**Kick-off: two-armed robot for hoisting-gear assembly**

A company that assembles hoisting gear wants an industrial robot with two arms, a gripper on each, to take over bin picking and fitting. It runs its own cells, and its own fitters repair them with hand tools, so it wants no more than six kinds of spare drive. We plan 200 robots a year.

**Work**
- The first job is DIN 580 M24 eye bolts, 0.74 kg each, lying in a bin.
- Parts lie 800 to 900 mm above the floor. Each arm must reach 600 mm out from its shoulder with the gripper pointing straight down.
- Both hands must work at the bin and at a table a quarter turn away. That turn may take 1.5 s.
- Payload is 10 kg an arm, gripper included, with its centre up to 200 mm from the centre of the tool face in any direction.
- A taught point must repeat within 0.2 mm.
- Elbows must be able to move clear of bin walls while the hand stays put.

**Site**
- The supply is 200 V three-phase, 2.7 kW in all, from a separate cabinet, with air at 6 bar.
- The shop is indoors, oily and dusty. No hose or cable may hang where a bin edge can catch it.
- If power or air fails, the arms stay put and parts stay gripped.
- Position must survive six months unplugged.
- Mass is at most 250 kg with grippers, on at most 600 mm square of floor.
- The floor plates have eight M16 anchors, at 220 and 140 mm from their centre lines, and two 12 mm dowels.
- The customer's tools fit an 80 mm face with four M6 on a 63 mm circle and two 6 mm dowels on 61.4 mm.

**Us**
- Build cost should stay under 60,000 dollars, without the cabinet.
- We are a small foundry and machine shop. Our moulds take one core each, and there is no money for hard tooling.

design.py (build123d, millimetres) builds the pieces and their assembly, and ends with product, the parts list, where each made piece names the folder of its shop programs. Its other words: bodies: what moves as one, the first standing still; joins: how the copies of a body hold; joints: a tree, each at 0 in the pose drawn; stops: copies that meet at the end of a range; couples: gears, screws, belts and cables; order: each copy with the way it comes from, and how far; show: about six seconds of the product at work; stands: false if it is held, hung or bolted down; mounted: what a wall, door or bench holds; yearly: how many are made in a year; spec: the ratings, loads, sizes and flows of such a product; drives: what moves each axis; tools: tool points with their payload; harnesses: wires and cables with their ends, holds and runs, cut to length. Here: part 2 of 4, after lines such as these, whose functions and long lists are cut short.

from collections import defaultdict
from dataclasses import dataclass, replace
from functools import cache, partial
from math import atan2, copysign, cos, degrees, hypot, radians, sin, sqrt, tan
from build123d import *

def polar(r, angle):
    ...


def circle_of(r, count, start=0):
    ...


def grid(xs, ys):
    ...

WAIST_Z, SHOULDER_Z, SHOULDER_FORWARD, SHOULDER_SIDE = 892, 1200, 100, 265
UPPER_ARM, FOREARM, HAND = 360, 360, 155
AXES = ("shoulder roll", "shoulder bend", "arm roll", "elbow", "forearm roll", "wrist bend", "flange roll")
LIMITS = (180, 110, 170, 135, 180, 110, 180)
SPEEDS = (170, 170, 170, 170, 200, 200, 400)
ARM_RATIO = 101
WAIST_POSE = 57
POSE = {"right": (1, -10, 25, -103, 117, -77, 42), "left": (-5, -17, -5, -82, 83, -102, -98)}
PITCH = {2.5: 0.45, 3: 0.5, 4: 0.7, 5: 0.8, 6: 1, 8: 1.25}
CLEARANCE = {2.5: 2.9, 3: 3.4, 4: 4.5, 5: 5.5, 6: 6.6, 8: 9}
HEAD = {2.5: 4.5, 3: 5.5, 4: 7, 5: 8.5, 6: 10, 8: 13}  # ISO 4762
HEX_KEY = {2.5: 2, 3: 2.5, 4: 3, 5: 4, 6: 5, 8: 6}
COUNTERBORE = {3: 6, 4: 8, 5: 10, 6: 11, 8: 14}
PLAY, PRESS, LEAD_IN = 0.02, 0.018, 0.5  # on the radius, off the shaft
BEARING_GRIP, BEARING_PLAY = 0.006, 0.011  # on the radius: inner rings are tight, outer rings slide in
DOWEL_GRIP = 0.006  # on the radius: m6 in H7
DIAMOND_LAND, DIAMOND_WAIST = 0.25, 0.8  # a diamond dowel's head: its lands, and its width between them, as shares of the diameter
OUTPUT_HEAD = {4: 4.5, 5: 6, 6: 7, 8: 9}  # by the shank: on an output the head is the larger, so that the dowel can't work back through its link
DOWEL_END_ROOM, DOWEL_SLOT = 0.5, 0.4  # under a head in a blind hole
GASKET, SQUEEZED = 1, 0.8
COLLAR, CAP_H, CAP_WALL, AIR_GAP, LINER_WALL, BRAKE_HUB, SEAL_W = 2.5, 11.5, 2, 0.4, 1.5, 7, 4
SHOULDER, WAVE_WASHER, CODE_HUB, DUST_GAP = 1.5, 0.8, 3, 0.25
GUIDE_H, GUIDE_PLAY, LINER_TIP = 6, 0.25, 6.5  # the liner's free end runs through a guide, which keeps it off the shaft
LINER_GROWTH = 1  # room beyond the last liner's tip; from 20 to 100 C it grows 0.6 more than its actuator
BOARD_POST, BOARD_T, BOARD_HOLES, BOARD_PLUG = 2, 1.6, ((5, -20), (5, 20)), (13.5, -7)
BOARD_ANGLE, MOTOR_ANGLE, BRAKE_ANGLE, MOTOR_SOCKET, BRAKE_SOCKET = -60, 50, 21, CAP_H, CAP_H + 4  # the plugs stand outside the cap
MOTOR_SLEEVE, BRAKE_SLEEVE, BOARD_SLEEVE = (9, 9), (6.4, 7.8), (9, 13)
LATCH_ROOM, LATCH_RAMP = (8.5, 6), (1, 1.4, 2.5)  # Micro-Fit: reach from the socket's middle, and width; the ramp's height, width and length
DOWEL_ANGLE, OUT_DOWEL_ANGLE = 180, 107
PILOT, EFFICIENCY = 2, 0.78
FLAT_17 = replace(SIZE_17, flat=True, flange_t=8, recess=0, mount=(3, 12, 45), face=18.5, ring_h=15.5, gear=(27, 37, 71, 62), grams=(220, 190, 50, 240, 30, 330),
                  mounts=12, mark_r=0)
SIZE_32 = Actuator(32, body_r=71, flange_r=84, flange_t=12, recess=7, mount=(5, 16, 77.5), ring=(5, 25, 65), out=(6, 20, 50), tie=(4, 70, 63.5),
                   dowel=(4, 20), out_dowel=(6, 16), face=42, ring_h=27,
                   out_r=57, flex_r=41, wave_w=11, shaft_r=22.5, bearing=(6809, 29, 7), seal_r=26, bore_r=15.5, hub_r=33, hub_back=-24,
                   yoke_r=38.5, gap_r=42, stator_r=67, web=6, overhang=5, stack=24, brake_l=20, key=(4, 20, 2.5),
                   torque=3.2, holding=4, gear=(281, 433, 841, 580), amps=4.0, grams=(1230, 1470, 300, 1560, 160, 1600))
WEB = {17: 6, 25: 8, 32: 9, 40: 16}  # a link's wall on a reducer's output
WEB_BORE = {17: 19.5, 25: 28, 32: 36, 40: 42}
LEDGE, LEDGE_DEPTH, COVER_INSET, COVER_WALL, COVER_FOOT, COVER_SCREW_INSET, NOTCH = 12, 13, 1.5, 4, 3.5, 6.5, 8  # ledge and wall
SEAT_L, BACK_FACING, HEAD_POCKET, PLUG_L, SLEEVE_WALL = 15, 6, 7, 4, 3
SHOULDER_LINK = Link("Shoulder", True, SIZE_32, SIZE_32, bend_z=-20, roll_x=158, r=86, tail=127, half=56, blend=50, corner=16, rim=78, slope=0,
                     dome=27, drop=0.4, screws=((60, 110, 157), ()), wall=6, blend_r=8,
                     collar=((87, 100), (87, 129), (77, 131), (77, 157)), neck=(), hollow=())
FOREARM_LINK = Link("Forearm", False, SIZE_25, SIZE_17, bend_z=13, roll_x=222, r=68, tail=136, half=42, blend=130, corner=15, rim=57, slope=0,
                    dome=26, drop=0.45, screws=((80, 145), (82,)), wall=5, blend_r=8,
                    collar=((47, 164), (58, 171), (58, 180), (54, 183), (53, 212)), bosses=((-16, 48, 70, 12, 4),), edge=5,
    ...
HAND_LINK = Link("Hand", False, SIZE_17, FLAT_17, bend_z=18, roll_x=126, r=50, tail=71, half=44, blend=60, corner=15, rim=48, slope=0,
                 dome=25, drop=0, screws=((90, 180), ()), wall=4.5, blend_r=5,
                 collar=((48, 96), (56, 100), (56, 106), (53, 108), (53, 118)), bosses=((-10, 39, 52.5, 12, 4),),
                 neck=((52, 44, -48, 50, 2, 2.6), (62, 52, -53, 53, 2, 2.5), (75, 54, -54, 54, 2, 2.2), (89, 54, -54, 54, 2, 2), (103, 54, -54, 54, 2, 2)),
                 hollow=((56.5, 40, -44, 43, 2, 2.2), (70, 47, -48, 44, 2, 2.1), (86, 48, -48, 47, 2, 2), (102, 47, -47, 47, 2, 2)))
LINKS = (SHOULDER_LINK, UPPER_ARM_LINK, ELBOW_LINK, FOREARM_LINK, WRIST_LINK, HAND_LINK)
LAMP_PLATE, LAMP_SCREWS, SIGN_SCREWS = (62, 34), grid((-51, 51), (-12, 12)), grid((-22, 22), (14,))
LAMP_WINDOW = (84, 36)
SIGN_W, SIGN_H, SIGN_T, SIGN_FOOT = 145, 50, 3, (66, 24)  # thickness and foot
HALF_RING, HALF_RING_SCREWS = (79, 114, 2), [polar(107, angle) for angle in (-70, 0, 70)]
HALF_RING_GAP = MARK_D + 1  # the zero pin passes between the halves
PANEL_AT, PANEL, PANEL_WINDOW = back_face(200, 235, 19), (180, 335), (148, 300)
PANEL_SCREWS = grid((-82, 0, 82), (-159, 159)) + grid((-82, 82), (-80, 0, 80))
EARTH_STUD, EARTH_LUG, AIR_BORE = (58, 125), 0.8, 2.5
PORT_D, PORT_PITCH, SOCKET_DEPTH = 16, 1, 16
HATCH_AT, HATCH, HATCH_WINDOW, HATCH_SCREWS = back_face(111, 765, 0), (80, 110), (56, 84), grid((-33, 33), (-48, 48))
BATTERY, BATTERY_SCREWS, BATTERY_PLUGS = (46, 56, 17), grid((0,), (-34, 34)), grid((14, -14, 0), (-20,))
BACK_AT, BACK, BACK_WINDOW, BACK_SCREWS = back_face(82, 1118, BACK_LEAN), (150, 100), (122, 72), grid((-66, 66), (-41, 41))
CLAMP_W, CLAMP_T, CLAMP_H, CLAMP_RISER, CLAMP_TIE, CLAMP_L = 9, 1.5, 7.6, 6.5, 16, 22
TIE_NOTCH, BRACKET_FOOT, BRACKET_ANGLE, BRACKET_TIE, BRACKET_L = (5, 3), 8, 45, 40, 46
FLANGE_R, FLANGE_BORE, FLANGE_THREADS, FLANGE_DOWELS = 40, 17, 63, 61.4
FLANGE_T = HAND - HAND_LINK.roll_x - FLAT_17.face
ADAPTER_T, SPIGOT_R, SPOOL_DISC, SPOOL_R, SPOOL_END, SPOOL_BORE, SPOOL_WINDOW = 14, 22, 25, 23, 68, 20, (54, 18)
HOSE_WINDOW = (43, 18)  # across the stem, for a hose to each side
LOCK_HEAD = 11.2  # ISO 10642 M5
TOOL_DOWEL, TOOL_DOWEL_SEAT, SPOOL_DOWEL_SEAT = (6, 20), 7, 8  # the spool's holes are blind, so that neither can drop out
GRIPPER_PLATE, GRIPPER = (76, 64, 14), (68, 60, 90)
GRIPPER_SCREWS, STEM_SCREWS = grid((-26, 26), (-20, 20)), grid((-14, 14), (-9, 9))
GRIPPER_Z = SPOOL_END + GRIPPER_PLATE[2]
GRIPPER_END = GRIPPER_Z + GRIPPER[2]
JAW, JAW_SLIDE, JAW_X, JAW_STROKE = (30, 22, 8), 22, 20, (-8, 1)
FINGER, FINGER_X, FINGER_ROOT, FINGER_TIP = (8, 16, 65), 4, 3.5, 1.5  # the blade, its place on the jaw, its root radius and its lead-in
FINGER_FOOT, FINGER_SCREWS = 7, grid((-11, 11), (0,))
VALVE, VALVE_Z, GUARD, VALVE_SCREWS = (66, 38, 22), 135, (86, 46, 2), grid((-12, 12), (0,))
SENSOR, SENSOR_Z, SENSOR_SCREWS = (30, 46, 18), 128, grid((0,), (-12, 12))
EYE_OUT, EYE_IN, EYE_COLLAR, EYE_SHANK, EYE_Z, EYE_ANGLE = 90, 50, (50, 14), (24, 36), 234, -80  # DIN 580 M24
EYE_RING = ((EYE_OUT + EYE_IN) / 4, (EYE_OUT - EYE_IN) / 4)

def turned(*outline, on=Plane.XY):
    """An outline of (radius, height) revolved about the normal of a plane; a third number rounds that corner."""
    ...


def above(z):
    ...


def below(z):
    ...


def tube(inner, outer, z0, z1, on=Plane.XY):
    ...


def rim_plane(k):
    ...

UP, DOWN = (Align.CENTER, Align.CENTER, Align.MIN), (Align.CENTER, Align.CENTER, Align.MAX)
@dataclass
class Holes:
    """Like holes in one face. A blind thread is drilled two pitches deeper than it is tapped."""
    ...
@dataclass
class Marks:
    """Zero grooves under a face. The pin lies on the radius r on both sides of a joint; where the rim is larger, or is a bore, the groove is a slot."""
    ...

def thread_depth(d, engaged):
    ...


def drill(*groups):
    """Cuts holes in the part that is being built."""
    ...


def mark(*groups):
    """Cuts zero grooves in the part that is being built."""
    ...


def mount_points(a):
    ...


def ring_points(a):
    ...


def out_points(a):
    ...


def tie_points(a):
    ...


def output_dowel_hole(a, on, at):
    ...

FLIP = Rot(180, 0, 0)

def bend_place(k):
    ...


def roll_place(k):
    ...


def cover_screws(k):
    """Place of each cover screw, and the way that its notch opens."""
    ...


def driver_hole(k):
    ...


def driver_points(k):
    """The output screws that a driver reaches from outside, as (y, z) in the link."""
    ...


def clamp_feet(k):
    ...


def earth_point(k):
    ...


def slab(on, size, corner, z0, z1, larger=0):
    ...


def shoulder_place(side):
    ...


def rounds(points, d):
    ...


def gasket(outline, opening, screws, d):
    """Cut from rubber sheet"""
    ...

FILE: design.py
def make_connector_panel_gasket():
    return gasket(RectangleRounded(*PANEL, 8), RectangleRounded(*PANEL_WINDOW, 8), PANEL_SCREWS, 5)


def make_battery_hatch_gasket():
    return gasket(RectangleRounded(*HATCH, 8), RectangleRounded(*HATCH_WINDOW, 8), HATCH_SCREWS, 4)


def make_back_plate_gasket():
    return gasket(RectangleRounded(*BACK, 14), RectangleRounded(*BACK_WINDOW, 14), BACK_SCREWS, 4)


def make_lamp_plate_gasket():
    return gasket(SlotOverall(2 * LAMP_PLATE[0], 2 * LAMP_PLATE[1]), RectangleRounded(*LAMP_WINDOW, 8), LAMP_SCREWS, 4)


def make_half_ring():
    inner, outer, thick = HALF_RING
    with BuildPart() as ring:
        with BuildSketch():
            Circle(outer)
            Circle(inner, mode=Mode.SUBTRACT)
            split(bisect_by=Plane.YZ.offset(HALF_RING_GAP / 2))
            rounds(HALF_RING_SCREWS, CLEARANCE[4])
        extrude(amount=thick)
    return ring.part


def make_name_plate():
    width, foot = SIGN_FOOT
    with BuildPart() as sign:
        with BuildSketch(Plane.YZ) as angle:
            Polygon((0, 0), (foot, 0), (foot, SIGN_T), (SIGN_T, SIGN_T), (SIGN_T, SIGN_H), (0, SIGN_H), align=None)
            for corner, radius in ((0, 2 * SIGN_T), (SIGN_T, SIGN_T)):
                fillet(angle.vertices().sort_by_distance((corner, corner, 0))[0], radius)
        extrude(amount=width / 2, both=True)
        with BuildSketch(Plane.XZ):
            with Locations((0, SIGN_H)):
                RectangleRounded(SIGN_W, SIGN_H - 4 * SIGN_T, 2, align=(Align.CENTER, Align.MAX))
        extrude(amount=-SIGN_T)
        drill(Holes(above(SIGN_T), SIGN_SCREWS, CLEARANCE[3], SIGN_T))
    return sign.part


def make_harness_clamp():
    """A cranked steel tongue; a tie holds the harness in its notches"""
    t, x, h = CLAMP_T, CLAMP_RISER, CLAMP_H
    with BuildPart() as clamp:
        with BuildSketch(Plane.XZ) as crank:
            Polygon((-CLAMP_W / 2, 0), (x + t, 0), (x + t, h - t), (CLAMP_L, h - t), (CLAMP_L, h), (x, h), (x, t), (-CLAMP_W / 2, t), align=None)
            for corner, radius in (((x + t, 0), 2 * t), ((x, t), t), ((x + t, h - t), t), ((x, h), 2 * t)):
                fillet(crank.vertices().sort_by_distance((*corner, 0))[0], radius)
        extrude(amount=CLAMP_W / 2, both=True)
        with BuildSketch():
            Circle(CLEARANCE[4] / 2)
            with Locations(*grid((CLAMP_TIE,), (-CLAMP_W / 2, CLAMP_W / 2))):
                Rectangle(*TIE_NOTCH)
        extrude(amount=h, mode=Mode.SUBTRACT)
    return clamp.part


BRACKET_SLOPE = Pos(BRACKET_FOOT, 0, -CLAMP_T) * Rot(0, BRACKET_ANGLE, 0) * Pos(0, 0, 2 * CLAMP_T)
TIES = {"Harness clamp": Pos(CLAMP_TIE, 0, CLAMP_H), "Harness bracket": BRACKET_SLOPE * Pos(BRACKET_TIE, 0, 0)}


def make_harness_bracket():
    """A tongue that holds the harness far down in a link's tail, so that the bend joint has a long stretch to twist"""
    t, start = CLAMP_T, -CLAMP_W / 2
    knee, tip, tip_under, knee_under = ((p.X, p.Z) for x, z in ((0, 0), (BRACKET_L, 0), (BRACKET_L, -t), (0, -t))
                                        for p in [(BRACKET_SLOPE * Pos(x, 0, z)).position])
    with BuildPart() as bracket:
        with BuildSketch(Plane.XZ):
            with BuildLine():
                Polyline((BRACKET_FOOT, 0), (start, 0), (start, t), (BRACKET_FOOT, t))
                RadiusArc((BRACKET_FOOT, t), knee, 2 * t)
                Polyline(knee, tip, tip_under, knee_under)
                RadiusArc((BRACKET_FOOT, 0), knee_under, t)
            make_face()
        extrude(amount=CLAMP_W / 2, both=True)
        with BuildSketch():
            Circle(CLEARANCE[4] / 2)
        extrude(amount=t, mode=Mode.SUBTRACT)
        with BuildSketch(Plane(BRACKET_SLOPE)):
            with Locations(*grid((BRACKET_TIE,), (-CLAMP_W / 2, CLAMP_W / 2))):
                Rectangle(*TIE_NOTCH)
        extrude(amount=-t, mode=Mode.SUBTRACT)
    return bracket.part


# ================================================================ actuators: made pieces
REGISTER, RING_GAP, SEAL_LEAD, C = 1.2, 0.3, 0.3, LEAD_IN


def frame_holes(a):
    flange = above(a.recess)
    return [Holes(flange, mount_points(a), CLEARANCE[a.mount[0]], a.flange_t, through=True, sink=(COUNTERBORE[a.mount[0]], a.mount[0])),
            Holes(flange, [polar(a.mount[2], DOWEL_ANGLE)], a.dowel[0], a.flange_t, through=True, reamed=True),
            Holes(above(0), ring_points(a), a.ring[0], thread_depth(a.ring[0], 1.5 * a.ring[0]), tapped=True),
            Holes(above(0), tie_points(a), a.tie[0], -a.core_front, tapped=True, through=True),
            Holes(above(0), [polar(a.tie[2], DOWEL_ANGLE)], a.dowel[0], -a.core_front, through=True, reamed=True)]


def frame_marks(a):
    return [Marks(above(a.recess), a.mark_r, a.flange_r, a.flange_t + C)] if a.mark_r else []


def cut_dowel_slot(a):
    """Reducer and stator are ordered with a radial slot for the frame's inner dowel: it clocks them, and their seats alone centre them."""
    d, length = a.dowel
    with BuildPart(mode=Mode.PRIVATE) as slot:
        with BuildSketch(above(a.core_front / 2)):
            with Locations(Rot(0, 0, DOWEL_ANGLE) * Pos(a.tie[2], 0)):
                SlotCenterToCenter(DOWEL_SLOT, d + 2 * PLAY)
        extrude(amount=length / 2 + 1, both=True)
    add(slot.part, mode=Mode.SUBTRACT)


def hub_bore(a):
    """From the back: the floating bearing with its wave washer, then the seal."""
    floor = a.hub_back + a.bearing[2] + WAVE_WASHER
    return [(a.seat_r + C, a.hub_back), (a.seat_r, a.hub_back + C), (a.seat_r, floor), (a.track_seal_r + SEAL_LEAD, floor), (a.track_seal_r, floor + SEAL_LEAD)]


def make_frame(a):
    seat, width, body, front, back = a.seat_r, a.bearing[2], a.spigot_r, a.hub_front, a.hub_back
    well = [(a.body_r + RING_GAP, 0), (a.body_r + RING_GAP, a.recess)] if a.recess else []
    with BuildPart() as frame:
        add(turned((seat + C, front), (a.hub_r, front), (a.hub_r, -REGISTER), (a.register_r, -REGISTER), (a.register_r, 0), *well,
                   (a.flange_r - C, a.recess), (a.flange_r, a.recess - C), (a.flange_r, a.flange_back + C), (a.flange_r - C, a.flange_back),
                   (body, a.flange_back), (body, a.frame_back + C), (body - C, a.frame_back), (a.stator_r + C, a.frame_back), (a.stator_r, a.frame_back + C),
                   (a.stator_r, a.core_front), (a.coil_r + 0.5, a.core_front), (a.coil_r + 0.5, -a.web), (a.hub_r, -a.web), (a.hub_r, back), *hub_bore(a),
                   (a.track_seal_r, front - width), (seat, front - width), (seat, front - C)))
        drill(*frame_holes(a))
        mark(*frame_marks(a))
    return frame.part


def key_plane(a):
    """The floor of the keyway, with x along the shaft."""
    _, length, depth = a.key
    return Plane((a.tail_r - depth, 0, a.hub_back - 2 - length / 2), x_dir=(0, 0, 1), z_dir=(1, 0, 0))


def shaft_outline(a):
    """From each end to the seal's track, whose shoulders stop the two bearings. The front seal's track lies below the tight seats."""
    seat, nose, width, front, back = a.shaft_r + BEARING_GRIP, a.shaft_r - 2 * PLAY, a.bearing[2], a.face + SEAL_W / 2, a.back + 4
    return ([(nose - C, front), (nose, front - C), (nose, a.wave_front + C), (seat, a.wave_front), (seat, a.hub_front - width), (a.track_r, a.hub_front - width)],
            [(a.tail_r - PLAY - C, back), (a.tail_r - PLAY, back + C), (a.tail_r - PLAY, a.coil_back), (a.tail_r + PRESS, a.coil_back + C),
             (a.tail_r + PRESS, a.hub_back), (seat, a.hub_back + 1), (seat, a.hub_back + width), (a.track_r - C, a.hub_back + width),
             (a.track_r, a.hub_back + width + 1)])


def make_shaft(a):
    front, back = shaft_outline(a)
    with BuildPart() as shaft:
        add(turned((a.bore_r + 2, front[0][1]), *front, *back[::-1], (a.bore_r + 2, back[0][1])))
        with BuildSketch(key_plane(a)):
            SlotOverall(a.key[1], a.key[0])
        extrude(amount=a.key[0], mode=Mode.SUBTRACT)
    return shaft.part


def keyway_top(a):
    return a.tail_r - a.key[2] + a.key[0] + 0.2


def cut_keyway(a):
    Box(keyway_top(a), a.key[0] + 2 * PLAY, -2 * a.back, align=(Align.MIN, Align.CENTER, Align.CENTER), mode=Mode.SUBTRACT)


def make_yoke(a):
    nose, cup, stop = a.shaft_r + 1.8, a.hub_r + 0.5, a.yoke_r + 1.5
    with BuildPart() as yoke:
        add(turned((a.tail_r + C, a.hub_back), (nose, a.hub_back), (nose, a.hub_back - 1), (cup, a.hub_back - 1), (cup, a.core_front),
                   (a.yoke_r - PLAY - C, a.core_front),
                   (a.yoke_r - PLAY, a.core_front - C), (a.yoke_r - PLAY, a.core_back), (stop, a.core_back), (stop, a.core_back - 1.5),
                   (a.tail_r + 6, a.core_back - 1.5),
                   (a.tail_r + 6, a.coil_back), (a.tail_r, a.coil_back), (a.tail_r, a.hub_back - C)))
        cut_keyway(a)
    return yoke.part


def cap_r(a):
    return a.body_r - 0.3


def cap_holes(a):
    return Holes(below(a.back), tie_points(a), CLEARANCE[a.tie[0]], CAP_WALL, through=True)


WINDOW_GAP, WINDOW_CORNER = 0.7, 1.5


def cap_windows(a):
    """Place and size of the windows that the three sockets fill, and of the bays for the two plugs' latches, seen from the back."""
    motor, brake = (Rot(0, 0, -angle) * Pos(a.socket_r, 0) for angle in (MOTOR_ANGLE, BRAKE_ANGLE))
    board, (reach, width) = Rot(0, 0, -BOARD_ANGLE) * Pos(a.board_r + BOARD_PLUG[0], BOARD_PLUG[1]), LATCH_ROOM
    sockets = [(place, [side + 2 * WINDOW_GAP for side in size]) for place, size in ((motor, MOTOR_SLEEVE), (brake, BRAKE_SLEEVE), (board, BOARD_SLEEVE))]
    return [*sockets, (motor * Pos(0, -reach / 2), (width, reach)), (board * Pos(-reach / 2, 0), (reach, width))]


LINER_HEAD, LINER_FLANGE = (3.5, 2, 2.5), (5.5, 1.5)  # the bell mouth in the cap: width, height, radius; the flange inside it: width, thickness
LINER_BARB, LINER_EDGE = (0.3, 0.4), 1.2  # height and land of the bead that snaps over the cap's back; the radius in the tip


def make_cap(a):
    r, rim, hole = cap_r(a), a.frame_back - 3, a.bore_r + LINER_HEAD[0]
    with BuildPart() as cap:
        add(turned((hole, a.back), (r - 1, a.back), (r, a.back + 1), (r, rim), (r - CAP_WALL + C, rim), (r - CAP_WALL, rim - C),
                   (r - CAP_WALL, a.back + CAP_WALL), (hole, a.back + CAP_WALL)))
        drill(cap_holes(a))
        with BuildSketch(below(a.back)):
            for place, size in cap_windows(a):
                with Locations(place):
                    RectangleRounded(*size, WINDOW_CORNER)
        extrude(amount=-CAP_WALL, mode=Mode.SUBTRACT)
    return cap.part


def liner_head(a):
    head, end, (barb, land) = a.bore_r + LINER_HEAD[0] + 2 * PLAY, a.back - LINER_HEAD[1], LINER_BARB
    return [(head - C, end), (head + barb, a.back - land), (head + barb, a.back), (head, a.back), (head, a.back + CAP_WALL),
            (a.bore_r + LINER_FLANGE[0], a.back + CAP_WALL)]


def make_liner(a):
    """Flange and bead hold it in the cap both ways; its other end is free to grow with heat."""
    r, flange, tip = a.bore_r + LINER_WALL - PLAY, a.back + CAP_WALL + LINER_FLANGE[1], a.face + LINER_TIP
    with BuildPart() as liner:
        add(turned((a.bore_r, a.back - LINER_HEAD[1], LINER_HEAD[2]), *liner_head(a), (a.bore_r + LINER_FLANGE[0], flange), (r, flange), (r, tip),
                   (a.bore_r, tip, LINER_EDGE)))
    return liner.part


def guide_outline(a):
    """Outside and inside from the reducer's side, with z = 0 on the output's face."""
    r, low, floor = WEB_BORE[a.size] - PLAY, -SEAL_W / 2, SEAL_W / 2 + C
    return ([(r + 1, low), (r + 1, 0), (r, 0), (r, GUIDE_H - C), (r - C, GUIDE_H)],
            [(a.seal_r + C, low), (a.seal_r, low + C), (a.seal_r, floor), (a.guide_r + C, floor), (a.guide_r, floor + C), (a.guide_r, GUIDE_H)])


def make_liner_guide(a):
    """The reducer's lid: it holds the output seal, and guides the liner."""
    outside, inside = guide_outline(a)
    with BuildPart() as guide:
        add(turned(*outside, *inside[::-1]))
    return guide.part


BOARD_OUTLINE = ((0, -24), (11, -24), (18, -15), (18, 15), (11, 24), (0, 24))


def make_encoder_board():
    with BuildPart() as board:
        with BuildSketch():
            Polygon(*BOARD_OUTLINE, align=None)
            rounds(BOARD_HOLES, 2.7)
        extrude(amount=BOARD_T)
    return board.part


def board_place(a):
    return Rot(0, 0, BOARD_ANGLE) * Pos(a.board_r, 0, a.brake_back - BOARD_POST) * Rot(180, 0, 0)


# ================================================================ actuators: bought pieces
RUN, SEAL_GRIP, PLUG_GRIP = 0.04, 0.1, 0.35  # between the rings of a bought unit; what a seal's rim and a soft plug are larger than their bores, on the radius


def roller_track(a, gap):
    middle = a.ring_h / 2
    return [(a.out_r + gap, middle - 1.5), (a.out_r + gap + 1.5, middle), (a.out_r + gap, middle + 1.5)]


def ring_screw_seat(a):
    return a.ring[1] - 1.5 * a.ring[0]


def make_flexspline(a):
    """The hat with its flange, on the outer ring of the crossed roller bearing."""
    pilot, ring, top = a.register_r - BEARING_PLAY, a.out_r + RUN, a.face - 2.5
    with BuildPart() as hat:
        add(turned((a.flex_r - 0.6, top), (a.flex_r - 0.6, 0), (pilot - 1.5, 0), (pilot - 1.5, -1), (pilot, -1), (pilot, 0), (a.body_r, 0),
                   (a.body_r, a.ring_h), (ring, a.ring_h),
                   *roller_track(a, RUN)[::-1], (ring, 0.6), (a.flex_r, 0.6), (a.flex_r, top)))
        add(tube(a.out_r - 0.2, a.out_r + 1.2, 0, 0.8), mode=Mode.SUBTRACT)
        add(tube(a.out_r - 1, a.out_r - 0.2, 0.5, 1.6))
        add(tube(a.out_r - 0.5, a.out_r + 1, 0.8, 1.6))
        drill(Holes(above(a.ring_h), ring_points(a), CLEARANCE[a.ring[0]], a.ring_h, sink=(HEAD[a.ring[0]] + 0.5, a.ring_h - ring_screw_seat(a))))
        cut_dowel_slot(a)
        if a.flat:  # its ring lies next to the tool flange, and is ordered with the zero grooves
            mark(Marks(above(a.ring_h), FLANGE_R, a.body_r))
    return hat.part


def output_threads(a):
    return Holes(above(a.face), out_points(a), a.out[0], a.out[1] - WEB[a.size] + 2.5, tapped=True, through=True)


def make_circular_spline(a):
    """The toothed inner ring of the bearing, which is the output."""
    r, teeth, low = a.out_r - PLAY, a.flex_r + RUN, a.wave_front - a.wave_w
    with BuildPart() as ring:
        add(turned((teeth, a.face), (r - C, a.face), (r, a.face - C), *roller_track(a, -PLAY)[::-1], (r, 2.2), (teeth + 1.5, 2.2), (teeth + 1.5, low - 1),
                   (teeth, low)))
        drill(output_threads(a), Holes(above(a.face), [polar(a.out[2], OUT_DOWEL_ANGLE)], OUTPUT_HEAD[a.out_dowel[0]], a.out_dowel[1] / 2))
        add(tube(output_ring_r(a) - 0.2, output_ring_r(a) + 1.2, a.face - 0.8, a.face), mode=Mode.SUBTRACT)
    return ring.part


def output_ring_r(a):
    return a.flex_r + 1


def make_wave_generator(a):
    r, low, hole, hub = a.flex_r - 0.6 - RUN, a.wave_front - a.wave_w, a.shaft_r + BEARING_GRIP - PRESS, a.shaft_r + 1.8
    with BuildPart() as plug:
        add(turned((hole + C, a.hub_front), (hub, a.hub_front), (hub, low), (r, low), (r, a.wave_front), (hole, a.wave_front), (hole, a.hub_front + C)))
        for z in (low, a.wave_front - 1):
            add(tube(r - 1 - a.wave_w / 2, r - 1, z, z + 1), mode=Mode.SUBTRACT)
    return plug.part


def make_o_ring(r):
    with BuildPart() as ring:
        Torus(r + 0.5, 0.5)
    return ring.part


def make_bearing_ring(a, inner):
    _, outer, width = a.bearing
    split_r = a.shaft_r + 1.9 + (0 if inner else RUN)
    seat = a.shaft_r if inner else outer
    edge = seat + (0.3 if inner else -0.3)
    return turned((seat, 0.3), (edge, 0), (split_r, 0), (split_r, width / 2 - 1), (split_r + 1, width / 2), (split_r, width / 2 + 1), (split_r, width),
                  (edge, width), (seat, width - 0.3))


def lip_seal(shaft, seat):
    return turned((seat + SEAL_GRIP, 0), (seat + SEAL_GRIP, SEAL_W), (seat - 1, SEAL_W), (seat - 1, 1), (shaft + 1.4, 1), (shaft + 1, 3.5), (shaft, 3.5),
                  (shaft, 2.5), (shaft + 0.6, 0))


def make_shaft_seal(a):
    return lip_seal(a.track_r, a.track_seal_r)


def make_output_seal(a):
    return lip_seal(a.shaft_r - 2 * PLAY, a.seal_r)


def make_wave_washer(a):
    return tube(a.bearing[1] - 2.6, a.bearing[1] - 0.1, 0, WAVE_WASHER)


def motor_mouth(a):
    return Rot(0, 0, MOTOR_ANGLE) * Pos(a.socket_r, 0, a.brake_back - MOTOR_SOCKET)


def brake_mouth(a):
    return Rot(0, 0, BRAKE_ANGLE) * Pos(a.socket_r, 0, a.brake_back - BRAKE_SOCKET)


def make_stator(a):
    """Laminated core, potted end windings, and the leads' sleeve with a Micro-Fit socket."""
    with BuildPart() as stator:
        add(tube(a.gap_r + AIR_GAP, a.stator_r - PLAY, a.core_back, a.core_front))
        add(tube(a.gap_r + 1, a.coil_r, a.coil_back, a.core_front + a.overhang))
        drill(Holes(above(a.core_front), tie_points(a), CLEARANCE[a.tie[0]], a.stack))
        cut_dowel_slot(a)
        with Locations(motor_mouth(a)):
            Box(*MOTOR_SLEEVE, a.coil_back - a.brake_back + MOTOR_SOCKET + 0.5, align=UP)
            Box(7.2, 7.2, 6.2, align=UP, mode=Mode.SUBTRACT)
        height, width, length = LATCH_RAMP
        with BuildSketch(Plane(motor_mouth(a) * Pos(0, MOTOR_SLEEVE[1] / 2) * Plane.YZ.location)):
            Polygon((0, 0), (height, length - C), (height, length), (0, length), align=None)
        extrude(amount=width / 2, both=True)
    return stator.part


def make_magnet_ring(a):
    return turned((a.yoke_r + C, a.core_back), (a.gap_r, a.core_back), (a.gap_r, a.core_front), (a.yoke_r, a.core_front), (a.yoke_r, a.core_back + C))


def board_threads(a):
    return Holes(Plane(board_place(a)), BOARD_HOLES, 2.5, 6, tapped=True, through=True)

def make_brake(a):
    """Side plate, armature and field core, with posts for the board and the cap, and a JST PH socket."""
    gland = a.tail_r + CODE_HUB + DUST_GAP  # a long narrow gap round the code disc's hub keeps the lining's dust from the encoder
    inner, seat, step, disc = a.tail_r + 5, a.stator_r - PLAY, cap_r(a) - CAP_WALL - PLAY, a.socket_r - 5.5
    with BuildPart() as brake:
        add(turned((inner, a.brake_front), (seat, a.brake_front), (seat, a.frame_back), (cap_r(a), a.frame_back), (cap_r(a), a.frame_back - 3),
                   (step, a.frame_back - 3),
                   (step, a.brake_back), (gland, a.brake_back), (gland, a.brake_front - BRAKE_HUB - C), (inner, a.brake_front - BRAKE_HUB - C),
                   (inner, a.brake_front - 3.8), (disc, a.brake_front - 3.8), (disc, a.brake_front - 1.5), (inner, a.brake_front - 1.5)))
        with Locations(*[(x, y, a.brake_back) for x, y in tie_points(a)]):
            Cylinder(a.tie[0] / 2 + 1.4, CAP_H - CAP_WALL, align=DOWN)
        with Locations(*[board_place(a) * Pos(x, y) for x, y in BOARD_HOLES]):
            Cylinder(2.6, BOARD_POST, align=DOWN)
        with Locations(brake_mouth(a)):
            Box(*BRAKE_SLEEVE, BRAKE_SOCKET, align=UP)
            Box(4.8, 6.2, 4.7, align=UP, mode=Mode.SUBTRACT)
        with Locations(motor_mouth(a)):
            Box(9.6, 9.6, a.brake_l + MOTOR_SOCKET, align=UP, mode=Mode.SUBTRACT)
        with Locations(motor_mouth(a) * Pos(0, MOTOR_SLEEVE[1] / 2)):
            Box(LATCH_RAMP[1] + 2 * C, 2 * (LATCH_RAMP[0] + C), a.brake_l + MOTOR_SOCKET, align=UP, mode=Mode.SUBTRACT)
        drill(Holes(above(a.brake_front), tie_points(a), CLEARANCE[a.tie[0]], a.brake_l + CAP_H), board_threads(a))
    return brake.part


def make_brake_disc(a):
    with BuildPart() as disc:
        add(tube(a.tail_r, a.tail_r + 4, a.brake_front - BRAKE_HUB, a.coil_back))
        add(tube(a.tail_r + 3, a.socket_r - 6, a.brake_front - 3.65, a.brake_front - 1.65))
        cut_keyway(a)
    return disc.part


def code_thread(a):
    return Holes(Plane((PLAY - a.tail_r - CODE_HUB, 0, a.back + 8), x_dir=(0, 0, 1), z_dir=(-1, 0, 0)), [(0, 0)], 3, CODE_HUB, tapped=True, through=True)


def make_code_disc(a):
    with BuildPart() as disc:
        add(tube(a.tail_r, a.tail_r + CODE_HUB, a.back + 4, a.brake_front - BRAKE_HUB))
        add(tube(a.tail_r + 2, a.code_r, a.back + 4, a.back + 5))
        drill(replace(code_thread(a), on=code_thread(a).on.offset(1), depth=CODE_HUB + 2))
    return disc.part


def make_key(a):
    with BuildPart() as key:
        with BuildSketch():
            SlotOverall(a.key[1], a.key[0])
        extrude(amount=a.key[0])
    return key.part


# ================================================================ tool flange and gripper
FLANGE_POINTS, FLANGE_PINS = circle_of(FLANGE_THREADS / 2, 4), circle_of(FLANGE_DOWELS / 2, 2, 16)
FLANGE_HOLES = [Holes(above(0), out_points(FLAT_17), CLEARANCE[4], FLANGE_T, through=True, sink=(COUNTERBORE[4], FLANGE_T - WEB[17])),
                Holes(above(0), FLANGE_POINTS, 6, FLANGE_T + PILOT, tapped=True, through=True), Holes(above(0), FLANGE_PINS, 6, TOOL_DOWEL_SEAT, reamed=True),
                replace(output_dowel_hole(FLAT_17, above(0), Pos()), depth=FLANGE_T)]
FLANGE_MARKS = Marks(below(-FLANGE_T - PILOT), FLANGE_R, FLANGE_R, 8)
FLANGE_GUIDE = [(WEB_BORE[17] + r, z - FLANGE_T) for r, z in ((C, 0), (0, C), (0, LINER_TIP + LINER_GROWTH))]  # seat of the last liner guide


def make_tool_flange():
    r, back, pilot = FLANGE_BORE / 2, -FLANGE_T - PILOT, FLAT_17.out_r
    with BuildPart() as flange:
        add(turned((r + 1, 0), (FLANGE_R - C, 0), (FLANGE_R, -C), (FLANGE_R, back + C), (FLANGE_R - C, back), (pilot + C, back), (pilot, back + C),
                   (pilot, -FLANGE_T), *FLANGE_GUIDE, (r + C, FLANGE_GUIDE[-1][1]), (r, FLANGE_GUIDE[-1][1] + C), (r, -1)))
        drill(*FLANGE_HOLES)
        mark(FLANGE_MARKS)
    return flange.part


# For four screws and the dowels of the tool flange; adapter and spool fit either way round.
ADAPTER_HOLES = [Holes(above(ADAPTER_T), FLANGE_POINTS, CLEARANCE[6], ADAPTER_T, through=True),
                 Holes(above(ADAPTER_T), FLANGE_PINS, 6, ADAPTER_T, through=True, reamed=True)]
LOCKS = [Plane((*polar(FLANGE_R, angle), ADAPTER_T / 2), x_dir=(0, 0, 1), z_dir=(*polar(1, angle), 0)) for angle in (-45, 135)]


def make_adapter():
    with BuildPart() as adapter:
        add(turned((SPIGOT_R, 0), (FLANGE_R - C, 0), (FLANGE_R, C), (FLANGE_R, ADAPTER_T - C), (FLANGE_R - C, ADAPTER_T), (SPIGOT_R + C, ADAPTER_T),
                   (SPIGOT_R, ADAPTER_T - C)))
        drill(*ADAPTER_HOLES)
        with Locations(*LOCKS):
            CounterSinkHole(CLEARANCE[5] / 2, LOCK_HEAD / 2, FLANGE_R - SPIGOT_R + 1, counter_sink_angle=90)
    return adapter.part


SPOOL_HOLES = [Holes(above(SPOOL_END), STEM_SCREWS, 5, thread_depth(5, 8), tapped=True),
               Holes(below(ADAPTER_T), FLANGE_POINTS, CLEARANCE[6], SPOOL_DISC - ADAPTER_T, through=True),
               Holes(below(ADAPTER_T), [(x, -y) for x, y in FLANGE_PINS], 6, SPOOL_DOWEL_SEAT, reamed=True)]
SPOOL_LOCKS = [Holes(on.offset(SPIGOT_R - FLANGE_R), [(0, 0)], 5, SPIGOT_R - SPOOL_BORE / 2 + 1, tapped=True, through=True) for on in LOCKS]


def make_spool():
    spigot, r = SPIGOT_R - PLAY, SPOOL_BORE / 2
    with BuildPart() as spool:
        add(turned((r + C, 1), (spigot - C, 1), (spigot, 1 + C), (spigot, ADAPTER_T), (FLANGE_R, ADAPTER_T), (FLANGE_R, SPOOL_DISC - C),
                   (FLANGE_R - C, SPOOL_DISC), (SPOOL_R, SPOOL_DISC),
                   (SPOOL_R, SPOOL_END - C), (SPOOL_R - C, SPOOL_END), (r, SPOOL_END), (r, 1 + C)))
        drill(*SPOOL_HOLES, *SPOOL_LOCKS)
        with Locations((0, 0, SPOOL_WINDOW[0])):
            Cylinder(SPOOL_WINDOW[1] / 2, 3 * SPOOL_R, rotation=(90, 0, 0), mode=Mode.SUBTRACT)
        with Locations((0, 0, HOSE_WINDOW[0])):
            Cylinder(HOSE_WINDOW[1] / 2, 3 * SPOOL_R, rotation=(0, 90, 0), mode=Mode.SUBTRACT)
    return spool.part


PLATE_HOLES = [Holes(above(GRIPPER_PLATE[2]), STEM_SCREWS, CLEARANCE[5], GRIPPER_PLATE[2], through=True, sink=(COUNTERBORE[5], 6)),
               Holes(above(GRIPPER_PLATE[2]), GRIPPER_SCREWS, 5, GRIPPER_PLATE[2], tapped=True, through=True)]


def make_gripper_plate():
    with BuildPart() as plate:
        add(slab(Plane.XY, GRIPPER_PLATE, 4, 0, GRIPPER_PLATE[2]))
        drill(*PLATE_HOLES)
    return plate.part


FINGER_HOLES = Holes(below(0), FINGER_SCREWS, CLEARANCE[4], FINGER_FOOT, through=True)
FINGER_EYE = (-JAW_X - FINGER_X, 0, EYE_Z - GRIPPER_END - JAW[2])


def finger_outline():
    (thick, _, length), foot, c = FINGER, JAW[0] / 2, FINGER_TIP
    side = [(foot, 0), (foot, FINGER_FOOT), (thick / 2, FINGER_FOOT), (thick / 2, length - c), (thick / 2 - c, length)]
    with BuildSketch() as outline:
        Polygon(*side, *[(-x, z) for x, z in side[::-1]], align=None)
        fillet(outline.vertices().sort_by_distance((0, FINGER_FOOT, 0))[:2], FINGER_ROOT)
    return outline.face()


def make_finger():
    """The groove cradles the eye of a DIN 580 M24 over the blade's width, so that it can neither tilt nor slip off."""
    with BuildPart() as finger:
        with BuildSketch(Plane.XZ):
            add(finger_outline())
        extrude(amount=FINGER[1] / 2, both=True)
        with Locations(FINGER_EYE):
            Torus(*EYE_RING, rotation=(0, 0, 180), mode=Mode.SUBTRACT)
        drill(FINGER_HOLES)
    return finger.part


VALVE_AT = Plane((0, -GRIPPER[1] / 2, VALVE_Z), x_dir=(1, 0, 0), z_dir=(0, -1, 0))
SENSOR_AT = Plane((-18, GRIPPER[1] / 2, SENSOR_Z), x_dir=(-1, 0, 0), z_dir=(0, 1, 0))
GRIPPER_THREADS = [Holes(VALVE_AT, VALVE_SCREWS, 3, 8, True, True), Holes(SENSOR_AT, SENSOR_SCREWS, 3, 9, True, True)]
GRIPPER_FOOT = 14  # under the heads of its screws, which go in from the jaws' side
JAW_THREADS = Holes(Plane((FINGER_X, 0, JAW[2])), FINGER_SCREWS, 4, 7, True, True)
VALVE_PORTS, VALVE_LEAD, FITTING = (-26, 26), 0, (4.5, 9)
THROTTLES, THROTTLE = (-10, 10), (3.5, 14)  # screws that set the jaws' speed
WORK_PORTS = grid((0,), (-8, 8))  # from the valve's flange to both sides of the piston


def make_gripper_body():
    slot, middle = JAW_SLIDE + JAW_STROKE[1] - JAW_STROKE[0], JAW_X + sum(JAW_STROKE) / 2
    with BuildPart() as body:
        add(slab(Plane.XY, GRIPPER, 3, GRIPPER_Z, GRIPPER_END))
        with Locations(*[(x, y, GRIPPER_END) for x, y in grid((0,), (-GRIPPER[1] / 2, GRIPPER[1] / 2))]):
            Box(GRIPPER[0], 12, 14, align=DOWN, mode=Mode.SUBTRACT)
        with Locations(*[(x, y, GRIPPER_Z + 8) for x, y in grid((-GRIPPER[0] / 2, GRIPPER[0] / 2), (-10, 10))]):
            Box(6, 5, GRIPPER[2] - 26, align=UP, mode=Mode.SUBTRACT)
        for x in (-middle, middle):
            with Locations((x, 0, GRIPPER_END)):
                Box(slot, JAW[1] + 2 * RUN, 6, align=DOWN, mode=Mode.SUBTRACT)
            with Locations((x, 0, GRIPPER_END - 5 + RUN)):
                Box(slot, JAW[1] + 8 + 2 * RUN, 6 + 2 * RUN, align=DOWN, mode=Mode.SUBTRACT)
        drill(*GRIPPER_THREADS, Holes(VALVE_AT, WORK_PORTS, AIR_BORE, 6),
              Holes(above(GRIPPER_END), GRIPPER_SCREWS, CLEARANCE[5], GRIPPER[2], sink=(HEAD[5] + 0.5, GRIPPER[2] - GRIPPER_FOOT)))
    return body.part


def make_gripper_jaw():
    with BuildPart() as jaw:
        with Locations((0, 0, -5)):
            Box(JAW_SLIDE, JAW[1], JAW[2] + 5, align=UP)
            Box(JAW_SLIDE, JAW[1] + 8, 6, align=DOWN)
        with Locations(JAW_THREADS.on):
            Box(JAW[0], JAW[1], JAW[2] - RING_GAP, align=DOWN)
        drill(JAW_THREADS)
    return jaw.part


def make_valve():
    with BuildPart() as valve:
        add(slab(Plane.XY, VALVE, 3, 0, VALVE[2]))
        with Locations(*[Pos(x, -VALVE[1] / 2, VALVE[2] / 2) * Rot(90, 0, 0) for x in VALVE_PORTS]):
            Cylinder(*FITTING, align=UP)
            Cylinder(AIR_BORE / 2, FITTING[1], align=UP, mode=Mode.SUBTRACT)
        with Locations(*[Pos(x, -VALVE[1] / 2, VALVE[2] / 2) * Rot(90, 0, 0) for x in THROTTLES]):
            Cylinder(*THROTTLE, align=UP)
        with Locations(*[Pos(-VALVE[0] / 2, y, VALVE[2] / 2) * Rot(0, -90, 0) for y in (-10, 10)]):
            Cylinder(5, 14, align=UP)
        with Locations(Pos(VALVE_LEAD, -VALVE[1] / 2, VALVE[2] / 2) * Rot(90, 0, 0)):
            Box(8.2, 4.8, 4.7, align=DOWN, mode=Mode.SUBTRACT)  # JST PH socket
        drill(Holes(above(VALVE[2]), VALVE_SCREWS, CLEARANCE[3], VALVE[2]), Holes(below(0), WORK_PORTS, AIR_BORE, 6))
    return valve.part


def make_valve_guard():
    with BuildPart() as guard:
        with BuildSketch():
            RectangleRounded(*GUARD[:2], 2)
            rounds(VALVE_SCREWS, CLEARANCE[3])
        extrude(amount=GUARD[2])
    return guard.part


def make_jaw_sensor():
    with BuildPart() as sensor:
        add(slab(Plane.XY, SENSOR, 4, 0, SENSOR[2]))
        chamfer(sensor.edges().group_by(Axis.Z)[-1], 2)
        with Locations(Pos(0, -SENSOR[1] / 2, SENSOR[2] / 2) * Rot(90, 0, 0)):
            Cylinder(3.7, 5.2, align=DOWN, mode=Mode.SUBTRACT)  # M5 socket
        drill(Holes(above(SENSOR[2]), SENSOR_SCREWS, CLEARANCE[3], SENSOR[2]))
    return sensor.part


GROMMET_AT, GROMMET_L, GROMMET_BORE = Pos(0, 16, SPOOL_WINDOW[0]) * Rot(-90, 0, 0), 8, 2.5  # grips the wires in the spool's rear window


def make_grommet():
    return tube(GROMMET_BORE / 2, SPOOL_WINDOW[1] / 2 + PLUG_GRIP, -GROMMET_L / 2, GROMMET_L / 2)


def make_ring_screw():
    neck = EYE_OUT / 2 - 7
    with BuildPart() as screw:
        Torus(*EYE_RING, rotation=(0, 0, 180))
        face = neck + EYE_COLLAR[1]
        add(turned((0, neck), (EYE_COLLAR[0] / 2 - 8, neck), (EYE_COLLAR[0] / 2, face - 6), (EYE_COLLAR[0] / 2, face), (EYE_SHANK[0] / 2, face),
                   (EYE_SHANK[0] / 2, face + EYE_SHANK[1] - 2),
                   (EYE_SHANK[0] / 2 - 2, face + EYE_SHANK[1]), (0, face + EYE_SHANK[1]), on=Plane.YZ))
    return screw.part


# ================================================================ sockets, battery, screws
def make_panel_socket(sizes, screws):
    flange, shell = sizes
    with BuildPart() as socket:
        add(slab(Plane.XY, flange, 4, 0, 3))
        add(slab(Plane.XY, shell, 3, -SOCKET_DEPTH, 16))
        add(slab(Plane.XY, shell, 3, 6, 16, larger=-2), mode=Mode.SUBTRACT)
        drill(Holes(above(3), screws, CLEARANCE[3], 3))
    return socket.part


def make_port(across, height, mouth, passage=0):
    """A round socket or an air inlet that is screwed into a panel; its lock nut is left out"""
    with BuildPart() as port:
        with BuildSketch():
            RegularPolygon(across / 2, 6, major_radius=False)
        extrude(amount=5)
        add(tube(mouth / 2, across / 2 - 1, 5, height))
        add(turned((0, 0), (PORT_D / 2, 0), (PORT_D / 2, -6), (PORT_D / 2 - 2, -6), (PORT_D / 2 - 2, -SOCKET_DEPTH), (0, -SOCKET_DEPTH)))
        if passage:
            Hole(passage / 2)
    return port.part


def make_battery():
    with BuildPart() as pack:
        add(slab(Plane.XY, BATTERY, 3, -BATTERY[2], 0))
        add(slab(Plane.XY, (12, 78), 3, -3, 0))
        with Locations(*[(x, y, -BATTERY[2]) for x, y in BATTERY_PLUGS]):
            Box(6.2, 4.8, 4.7, align=UP, mode=Mode.SUBTRACT)
        drill(Holes(above(0), BATTERY_SCREWS, CLEARANCE[3], 3))
    return pack.part


def make_dowel(d, length):
    r, c = d / 2 + DOWEL_GRIP, d / 10
    return turned((0, 0), (r - c, 0), (r, c), (r, length - c), (r - c, length), (0, length))


def make_diamond_dowel(d, length, shank, hole):
    """A round shank, and a head that bears in its hole on two lands across y and is relieved along x."""
    r, head, c = d / 2 + DOWEL_GRIP, hole / 2 - PLAY, d / 10
    land, waist = DIAMOND_LAND * hole / 2, DIAMOND_WAIST * hole / 2
    corner = sqrt(head**2 - land**2)
    with BuildPart() as pin:
        add(turned((0, 0), (r - c, 0), (r, c), (r, shank), (head, shank), (head, length - c), (head - c, length), (0, length)))
        with BuildSketch(above(shank)):
            Circle(hole)
            side = [(land, -hole / 2), (land, -corner), (waist, 0), (land, corner), (land, hole / 2)]
            Polygon(*side, *[(-x, -y) for x, y in side], align=None, mode=Mode.SUBTRACT)
        extrude(amount=length, mode=Mode.SUBTRACT)
    return pin.part


def make_hole_plug(k):
    """Closes a driver hole; a hook or a screw in its hollow draws it."""
    r, length = driver_hole(k) / 2 + PLUG_GRIP, PLUG_L
    return turned((0, 0), (r - C, 0), (r, C), (r, length), (r - 2, length), (r - 2, 2), (0, 2))


def make_set_screw(d, length):
    with BuildPart() as screw:
        add(turned((0, -length), (0.38 * d, -length), (d / 2, 0.12 * d - length), (d / 2, 0), (0, 0)))
        with BuildSketch():
            RegularPolygon(d / 4, 6, major_radius=False)
        extrude(amount=-0.4 * d, mode=Mode.SUBTRACT)
    return screw.part


def make_earth_nut():
    with BuildPart() as nut:
        with BuildSketch():
            RegularPolygon(4, 6, major_radius=False)  # ISO 4032 M5
            Circle(2.5, mode=Mode.SUBTRACT)
        extrude(amount=4.7)
    return nut.part


def make_cap_screw(d, length):
    with BuildPart() as screw:
        add(turned((0, -length), (d / 2, -length), (d / 2, 0), (HEAD[d] / 2, 0), (HEAD[d] / 2, d), (0, d)))
        with BuildSketch(above(d)):
            RegularPolygon(HEX_KEY[d] / 2, 6, major_radius=False)
        extrude(amount=-0.55 * d, mode=Mode.SUBTRACT)
    return screw.part


def make_sunk_screw(d, length):
    with BuildPart() as screw:
        add(turned((0, -length), (d / 2, -length), (d / 2, -0.62 * d), (1.12 * d, 0), (0, 0)))
        with BuildSketch():
            RegularPolygon(0.3 * d, 6, major_radius=False)
        extrude(amount=-0.45 * d, mode=Mode.SUBTRACT)
    return screw.part


def make_button_screw(d, length):
    with BuildPart() as screw:
        add(turned((0, -length), (d / 2, -length), (d / 2, 0), (0.95 * d, 0), (0.95 * d, 0.1 * d), (0.75 * d, 0.35 * d), (0.4 * d, 0.55 * d), (0, 0.55 * d)))
        with BuildSketch(above(0.55 * d)):
            RegularPolygon(0.31 * d, 6, major_radius=False)
        extrude(amount=-0.35 * d, mode=Mode.SUBTRACT)
    return screw.part


# ================================================================ where every copy goes, and in which order
WHITE, BLUE = "#f1f1ec paint", "#1a55b8 paint"
PLACES, BODIES, PIECES = defaultdict(list), defaultdict(list, base=[]), {}
JOINS, JOINTS, COUPLES, DRIVES, STOPS, TOOLS, UNITS, EARTHS, CLAMPS = [], [], [], [], [], [], {}, {}, defaultdict(list)
ORDER, CLOSING = [], []  # the steps before and after the harnesses are laid
TORSO_AT = Rot(0, 0, WAIST_POSE)
LINK_TURNS = (Rot(0, 180, 0), Rot(0, 0, 0), Rot(0, 0, 180), FLIP, Rot(0, 180, 0), Rot(0, 0, 0), Rot(0, 90, 0))


def point(at, x=0, y=0, z=0):
    return [round(v, 4) for v in (at * Pos(x, y, z)).position]


def way(at, x=0, y=0, z=1):
    return [round(v, 7) for v in (at * Pos(x, y, z)).position - at.position]


def copy(name, body, at):
    PLACES[name].append(at)
    BODIES[body].append(f"{name}-{len(PLACES[name])}")
    return BODIES[body][-1]


def made(name, body, at, material, finish):
    PIECES[name] = {"folder": name.lower().replace(" ", "_"), "material": material, "finish": finish}
    return copy(name, body, at)


def bought(name, body, at, sold_as, **facts):
    PIECES[name] = {"bought": sold_as, **facts}
    return copy(name, body, at)


def tapped(*groups):
    return [{"male": False, "d": h.d, "pitch": PITCH[h.d], "from": point(h.on.location, x, y), "to": point(h.on.location, x, y, -h.depth)}
            for h in groups for x, y in h.points]


def put(copies, at, travel):
    """A step along the z of a place: from above, or from below if the travel is negative."""
    return {"put": [copies] if isinstance(copies, str) else copies, "from": way(at, z=1 if travel > 0 else -1), "travel": abs(travel)}


def screws(d, length, body, at, points, z=0, button=False):
    # Cap screws are class 12.9. On and in aluminium they are tightened as class 8.8, which keeps under 270 MPa below their heads.
    name, standard, finish = ("Button screw", "ISO7380", "zinc steel") if button else ("Screw", "ISO4762", "blackened steel")
    return put([bought(f"{name} M{d}x{length}", body, at * Pos(x, y, z), f"{standard} M{d}x{length}", finish=finish) for x, y in points], at, length + 12)


def reached_through(step, at, lift, via, out):
    """Screws inside a link, one by one: each is lifted clear, taken across to a place, and out from there."""
    # While the bend actuator is still out, a straight driver goes in through the cover opening and has 145 or more in line with them.
    steps = []
    for screw in step["put"]:
        name, number = screw.rsplit("-", 1)
        clear = Vector(point(PLACES[name][int(number) - 1], z=lift))
        steps.append({"put": [screw], "path": [way(at, z=lift), [round(v, 4) for v in Vector(via) - clear], out]})
    return steps


def dowel(size, body, at, seated_in, travel):
    pin = bought("Dowel {}x{}".format(*size), body, at, "ISO2338 {}x{}".format(*size))
    JOINS.append([pin, seated_in, "press"])
    return put(pin, at, travel)


def diamond_dowel(size, body, at, seated_in, travel):
    """Pressed in by a ram that holds its flats, with x on the radius of the pilot: the pilot centres, and the dowel only clocks."""
    d, length, _, hole = size
    pin = bought(f"Dowel {d}x{length}", body, at, f"diamond locating pin {d}x{length}, hardened, shank m6, head {hole - 2 * PLAY:g}", material="steel", finish="steel")
    JOINS.append([pin, seated_in, "press"])
    return put(pin, at, travel)


def rubber(name, body, at, sold_as, **facts):
    return bought(name, body, at, sold_as, material="rubber NBR", finish="black rubber", **facts)


def on_gasket(name, body, seat):
    """Lays a gasket on a seat, and gives the place of what is screwed onto it."""
    CLOSING.append(put(made(f"{name} gasket", body, seat * Pos(0, 0, (SQUEEZED - GASKET) / 2), "rubber NBR", "black rubber"), seat, 30))
    return seat * Pos(0, 0, SQUEEZED)


def harness_clamp(body, at, name="Harness clamp"):
    CLAMPS[body].append((made(name, body, at, "steel DC01", "zinc steel"), at * TIES[name]))
    return put(CLAMPS[body][-1][0], at, 40)


def earth_screw(body, at, d, length):
    """Bonds a casting: it clamps the earth wire's lug on bare metal."""
    step = screws(d, length, body, at, [(0, 0)], EARTH_LUG, button=True)
    EARTHS[body] = (step["put"][0], at)
    return step


def onto_output(piece, body, a, output, travel):
    """Fits the liner guide, its seal and the dowel into a piece at the bench, and sets that on a reducer's output. Gives the steps at the bench."""
    face = output * Pos(0, 0, a.face)
    guide = made(f"Liner guide {a.size}", body, face, "aluminium 6061-T6", "aluminium")
    seal = rubber(f"Output seal {a.size}", body, face * Pos(0, 0, SEAL_W / 2 + C) * FLIP, f"lip seal G {2 * a.shaft_r:g}x{2 * a.seal_r:g}x{SEAL_W} NBR", grams=3)
    JOINS.extend([[guide, piece, "glue"], [seal, guide, "press"]])
    pin_at = face * Rot(0, 0, OUT_DOWEL_ANGLE) * Pos(a.out[2], 0, a.out_shank) * FLIP
    bench = [{"put": [piece]}, diamond_dowel(a.out_diamond, body, pin_at, piece, 60), put(guide, output, -60), put(seal, output, -60)]
    ORDER.extend([{"group": f"{body} hub", "steps": bench}, put(f"@{body} hub", output, travel)])
    return bench


def actuator(joint, a, on, moves, at, output_at, ratio, limit, posed, speed, clamp=False, axis=1):
    """Builds one actuator aside, screws it into its seat, and lists its joint and drive."""
    n, rotor, (number, outer, width), back = a.size, f"{joint} rotor", a.bearing, at * FLIP
    average, repeated, momentary, tilt = a.gear
    gear = (f"strain wave reducer, {'flat' if a.flat else 'high-torque'} hat type with sealed crossed roller bearing, size {n}, {ratio - 1}:1, "
            f"{average} / {repeated} / {momentary} N m, tilt {tilt} N m")
    tag = f"{a.tag} i{ratio - 1}"
    motor = f"frameless servo motor {2 * a.stator_r:g} x {a.stack}, 200 V {a.amps} A, {a.torque} N m"
    holding = f"spring-applied brake {2 * a.body_r} mm, 24 V {n // 3} W, {a.holding} N m"
    steel = {"material": "steel", "finish": "steel"}
    frame = made(f"Frame {a.tag}", on, at, "aluminium 6061-T6", WHITE)
    seal = rubber(f"Shaft seal {n}", on, at * Pos(0, 0, hub_bore(a)[-1][1]), f"lip seal G {2 * a.track_r:g}x{2 * a.track_seal_r:g}x{SEAL_W} NBR", grams=3)
    sold_as = f"BEARING {number}" if number <= 6805 else f"ball bearing {number}-2Z, {2 * a.shaft_r:g}x{2 * outer:g}x{width}"
    rear, front = ([bought(f"Bearing {number} {ring} ring", body, at * Pos(0, 0, z), sold_as, **steel) for ring, body in (("outer", on), ("inner", rotor))]
                   for z in (a.hub_back, a.hub_front - width))
    washer = bought(f"Wave washer {n}", on, at * Pos(0, 0, a.hub_back + width), f"wave washer for a bearing of {2 * outer:g}, {2 * WAVE_WASHER} high when free, {2 * n} N at {WAVE_WASHER}",
                    **steel)
    stator = bought(f"Stator {n}", on, at, motor, material="steel", finish="copper", grams=a.grams[3])
    shaft = made(f"Shaft {a.tag}", rotor, at, "alloy steel 42CrMo4", "steel")
    key = bought(f"Key {n}", rotor, at * key_plane(a).location, f"parallel key DIN 6885 A {a.key[0]}x{a.key[0]}x{a.key[1]}", **steel)
    yoke = made(f"Rotor yoke {n}", rotor, at, "steel C45", "steel")
    magnets = bought(f"Rotor magnets {n}", rotor, at, motor, material="steel", finish="nickel", grams=a.grams[4])
    brake = bought(f"Brake {n}", on, at, holding, material="steel", finish="blackened steel", grams=a.grams[5], threads=tapped(board_threads(a)))
    disc = bought(f"Brake disc {n}", rotor, at, holding, **steel)
    board = made("Encoder board", on, at * board_place(a), "FR4", "green")
    code = bought(f"Code disc {n}", rotor, at, f"reflective absolute code disc {2 * a.code_r:g} mm with magnetic pole ring, on hub",
                  material="aluminium", finish="chrome", threads=tapped(code_thread(a)))
    code_screw_at = at * code_thread(a).on.location
    code_screw = bought("Set screw M3x3", rotor, code_screw_at, "ISO4026 M3x3", finish="blackened steel")
    cap = made(f"Encoder cap {n}", on, at, "aluminium 6061-T6", "aluminium")
    liner = made(f"Liner {a.tag}", on, at, "acetal (POM)", "white plastic")
    wave = bought(f"Wave generator {tag}", rotor, at, gear, grams=a.grams[2], **steel)
    o_ring = rubber(f"O ring {n}", on, at * Pos(0, 0, 0.4), f"ORING {2 * a.out_r}x1")
    hat = bought(f"Flexspline {tag}", on, at, gear, grams=a.grams[0], material="steel", finish=WHITE if a.flat else "steel")
    ring = bought(f"Circular spline {tag}", moves, output_at, gear, grams=a.grams[1], threads=tapped(output_threads(a)), **steel)
    output_o_ring = rubber(f"Output O ring {n}", moves, output_at * Pos(0, 0, a.face - 0.4), f"ORING {2 * output_ring_r(a):g}x1")
    # The front bearing locates the shaft; the rear one floats, and the wave washer preloads both.
    JOINS.extend([[seal, frame, "press"], [front[0], frame, "glue"], [front[1], shaft, "press"], [rear[1], shaft, "press"], [stator, frame, "glue"],
                  [yoke, shaft, "press"], [magnets, yoke, "glue"], [liner, cap, "snap"], [wave, shaft, "press"]])
    ties = tie_points(a)
    foot = back * Pos(*ties[0], -a.back)
    closing = [harness_clamp(on, foot * Rot(0, 0, 180)) if a is SIZE_32 else harness_clamp(on, foot, "Harness bracket"),
               screws(*a.tie[:2], on, back, ties[:1], CLAMP_T - a.back)] if clamp else []
    ORDER.extend([
        {"group": f"{joint} magnet rotor", "steps": [{"put": [yoke]}, put(magnets, at, 40)]},
        {"group": f"{joint} shaft", "steps": [{"put": [shaft]}, put(front, at, 45), put(wave, at, 35)]},
        {"group": f"{joint} cap", "steps": [{"put": [cap]}, put(liner, at, 30)]},
        {"group": f"{joint} actuator", "steps": [
            {"put": [frame]}, dowel(a.dowel, on, at * Pos(*polar(a.mount[2], DOWEL_ANGLE), a.recess - a.dowel[1]), frame, 40),
            dowel(a.dowel, on, at * Pos(*polar(a.tie[2], DOWEL_ANGLE), (a.core_front - a.dowel[1]) / 2), frame, 60),
            put(seal, at, -80), put(stator, at, -80), put(f"@{joint} shaft", at, 130), put(washer, at, -80), put(rear, at, -80),
            {"put": [key], "path": [way(at, 5, 0, 0), way(at, z=-70)]}, put(f"@{joint} magnet rotor", at, -80), put([brake, disc], at, -50),
            put(board, at, -20), screws(2.5, 6, on, at * board_place(a), BOARD_HOLES, BOARD_T), put(code, at, -40), put(code_screw, code_screw_at, 60),
            put(f"@{joint} cap", at, -150), screws(*a.tie[:2], on, back, ties[clamp:], -a.back),
            put(o_ring, at, 60), put([hat, ring], at, 60), screws(*a.ring[:2], on, at, ring_points(a), ring_screw_seat(a)),
            put(output_o_ring, at, 20)]},
        put(f"@{joint} actuator", at, 120), screws(*a.mount[:2], on, at, mount_points(a), a.recess - a.mount[0]), *closing])
    # The ranges are the controller's; the padded lugs beyond them are left out
    hinge = {"type": "hinge", "on": on, "at": point(at), "axis": way(at, z=axis)}
    JOINTS.extend([{"name": joint, "moves": moves, "range": [-limit - posed, limit - posed], **hinge}, {"name": rotor, "moves": rotor, **hinge}])
    COUPLES.append({"follows": rotor, "drive": joint, "ratio": ratio, "between": [wave, ring], "unit": True})
    geared = round(a.torque * ratio * EFFICIENCY)  # the amplifier's current limit keeps to the reducer's ratings
    DRIVES.append({"joint": joint, "by": [stator, magnets], "rated": min(average, geared), "peak": min(repeated, 2 * geared), "speed": speed, "brake": True})
    UNITS[joint] = (a, at, stator, brake, board)


def arm_frames(side):
    """The places of an arm's six links and of its flange."""
    sign = 1 if side == "left" else -1
    at, frames = TORSO_AT * Pos(sign * SHOULDER_SIDE, -SHOULDER_FORWARD, SHOULDER_Z) * Rot(0, 0, 90 - 90 * sign), []
    for i, (step, angle) in enumerate(zip((0, 0, UPPER_ARM, 0, FOREARM, 0, HAND), POSE[side])):
        at = at * Pos(step, 0, 0) * (Rot(0, 0, angle) if i % 2 else Rot(angle, 0, 0))
        frames.append(at * LINK_TURNS[i])
    return frames


def link_body(side, k):
    return f"{side} {k.name.lower()} link"


def build_arm(side):
    *frames, tool = arm_frames(side)
    sign = 1 if side == "left" else -1
    on, seat = "torso", TORSO_AT * shoulder_place(sign)
    for i, (k, at) in enumerate(zip(LINKS, frames)):
        body, a = link_body(side, k), k.roll if k.carrier else k.bend
        output = at * (roll_place(k) if k.carrier else bend_place(k))
        actuator(f"{side} {AXES[i]}", a, on, body, seat, output, ARM_RATIO, LIMITS[i], POSE[side][i], SPEEDS[i], clamp=not k.carrier,
                 axis=-1 if k is FOREARM_LINK else 1)
        if k is SHOULDER_LINK:
            build_half_rings(sign)
        link, short = made(f"{k.name} link", body, at, "aluminium A356", WHITE), 6 if k is HAND_LINK else 8
        onto_output(link, body, a, output, 120)
        if k.carrier:
            outside, inside = (screws(*a.out[:2], body, output, [p for p in out_points(a) if p[0] * half > 0], a.face + WEB[a.size]) for half in (-1, 1))
            plugs = [rubber(f"{k.name} plug", body, at * Pos(k.plug_x, y, z) * Rot(0, -90, 0), f"sealing plug {driver_hole(k):g} x {PLUG_L}")
                     for y, z in driver_points(k)]
            JOINS.extend([plug, link, "press"] for plug in plugs)
            ORDER.extend([{**outside, "travel": k.web_inside + k.r + 30}, put(plugs, output, k.web_inside + k.r),
                          *reached_through(inside, output, a.out[1] + 1, point(at, k.r, 0, k.rim / 2), way(at, z=80))])
        else:
            ORDER.append(screws(*a.out[:2], body, output, out_points(a), a.face + WEB[a.size]))
            ORDER.extend([*[harness_clamp(body, at * Pos(*foot, k.web_top) * Rot(0, 0, turn)) for foot, (_, turn) in zip(clamp_feet(k), k.clamps)],
                          screws(4, short, body, at, clamp_feet(k), k.web_top + CLAMP_T, button=True)])
        ORDER.append({**earth_screw(body, at * Pos(earth_point(k)), 4, short), "travel": k.rim + 30})
        rim = on_gasket(k.name, body, at * rim_plane(k).location)
        CLOSING.append(put(made(f"{k.name} cover", body, rim, "aluminium A356", BLUE), rim, 30))
        step = screws(4, 10, body, rim, [p[:2] for p in cover_screws(k)], COVER_FOOT)
        CLOSING.append({"put": step["put"], "path": [way(rim, z=70), way(rim, -150, 0, 0)]} if k is SHOULDER_LINK else step)
        on, seat = body, at * (bend_place(k) if k.carrier else roll_place(k))
    output = tool * Pos(0, 0, HAND_LINK.roll_x - HAND)
    actuator(f"{side} {AXES[6]}", FLAT_17, on, f"{side} tool", seat, output, ARM_RATIO, LIMITS[6], POSE[side][6], SPEEDS[6])
    build_gripper(side, f"{side} tool", tool, output)
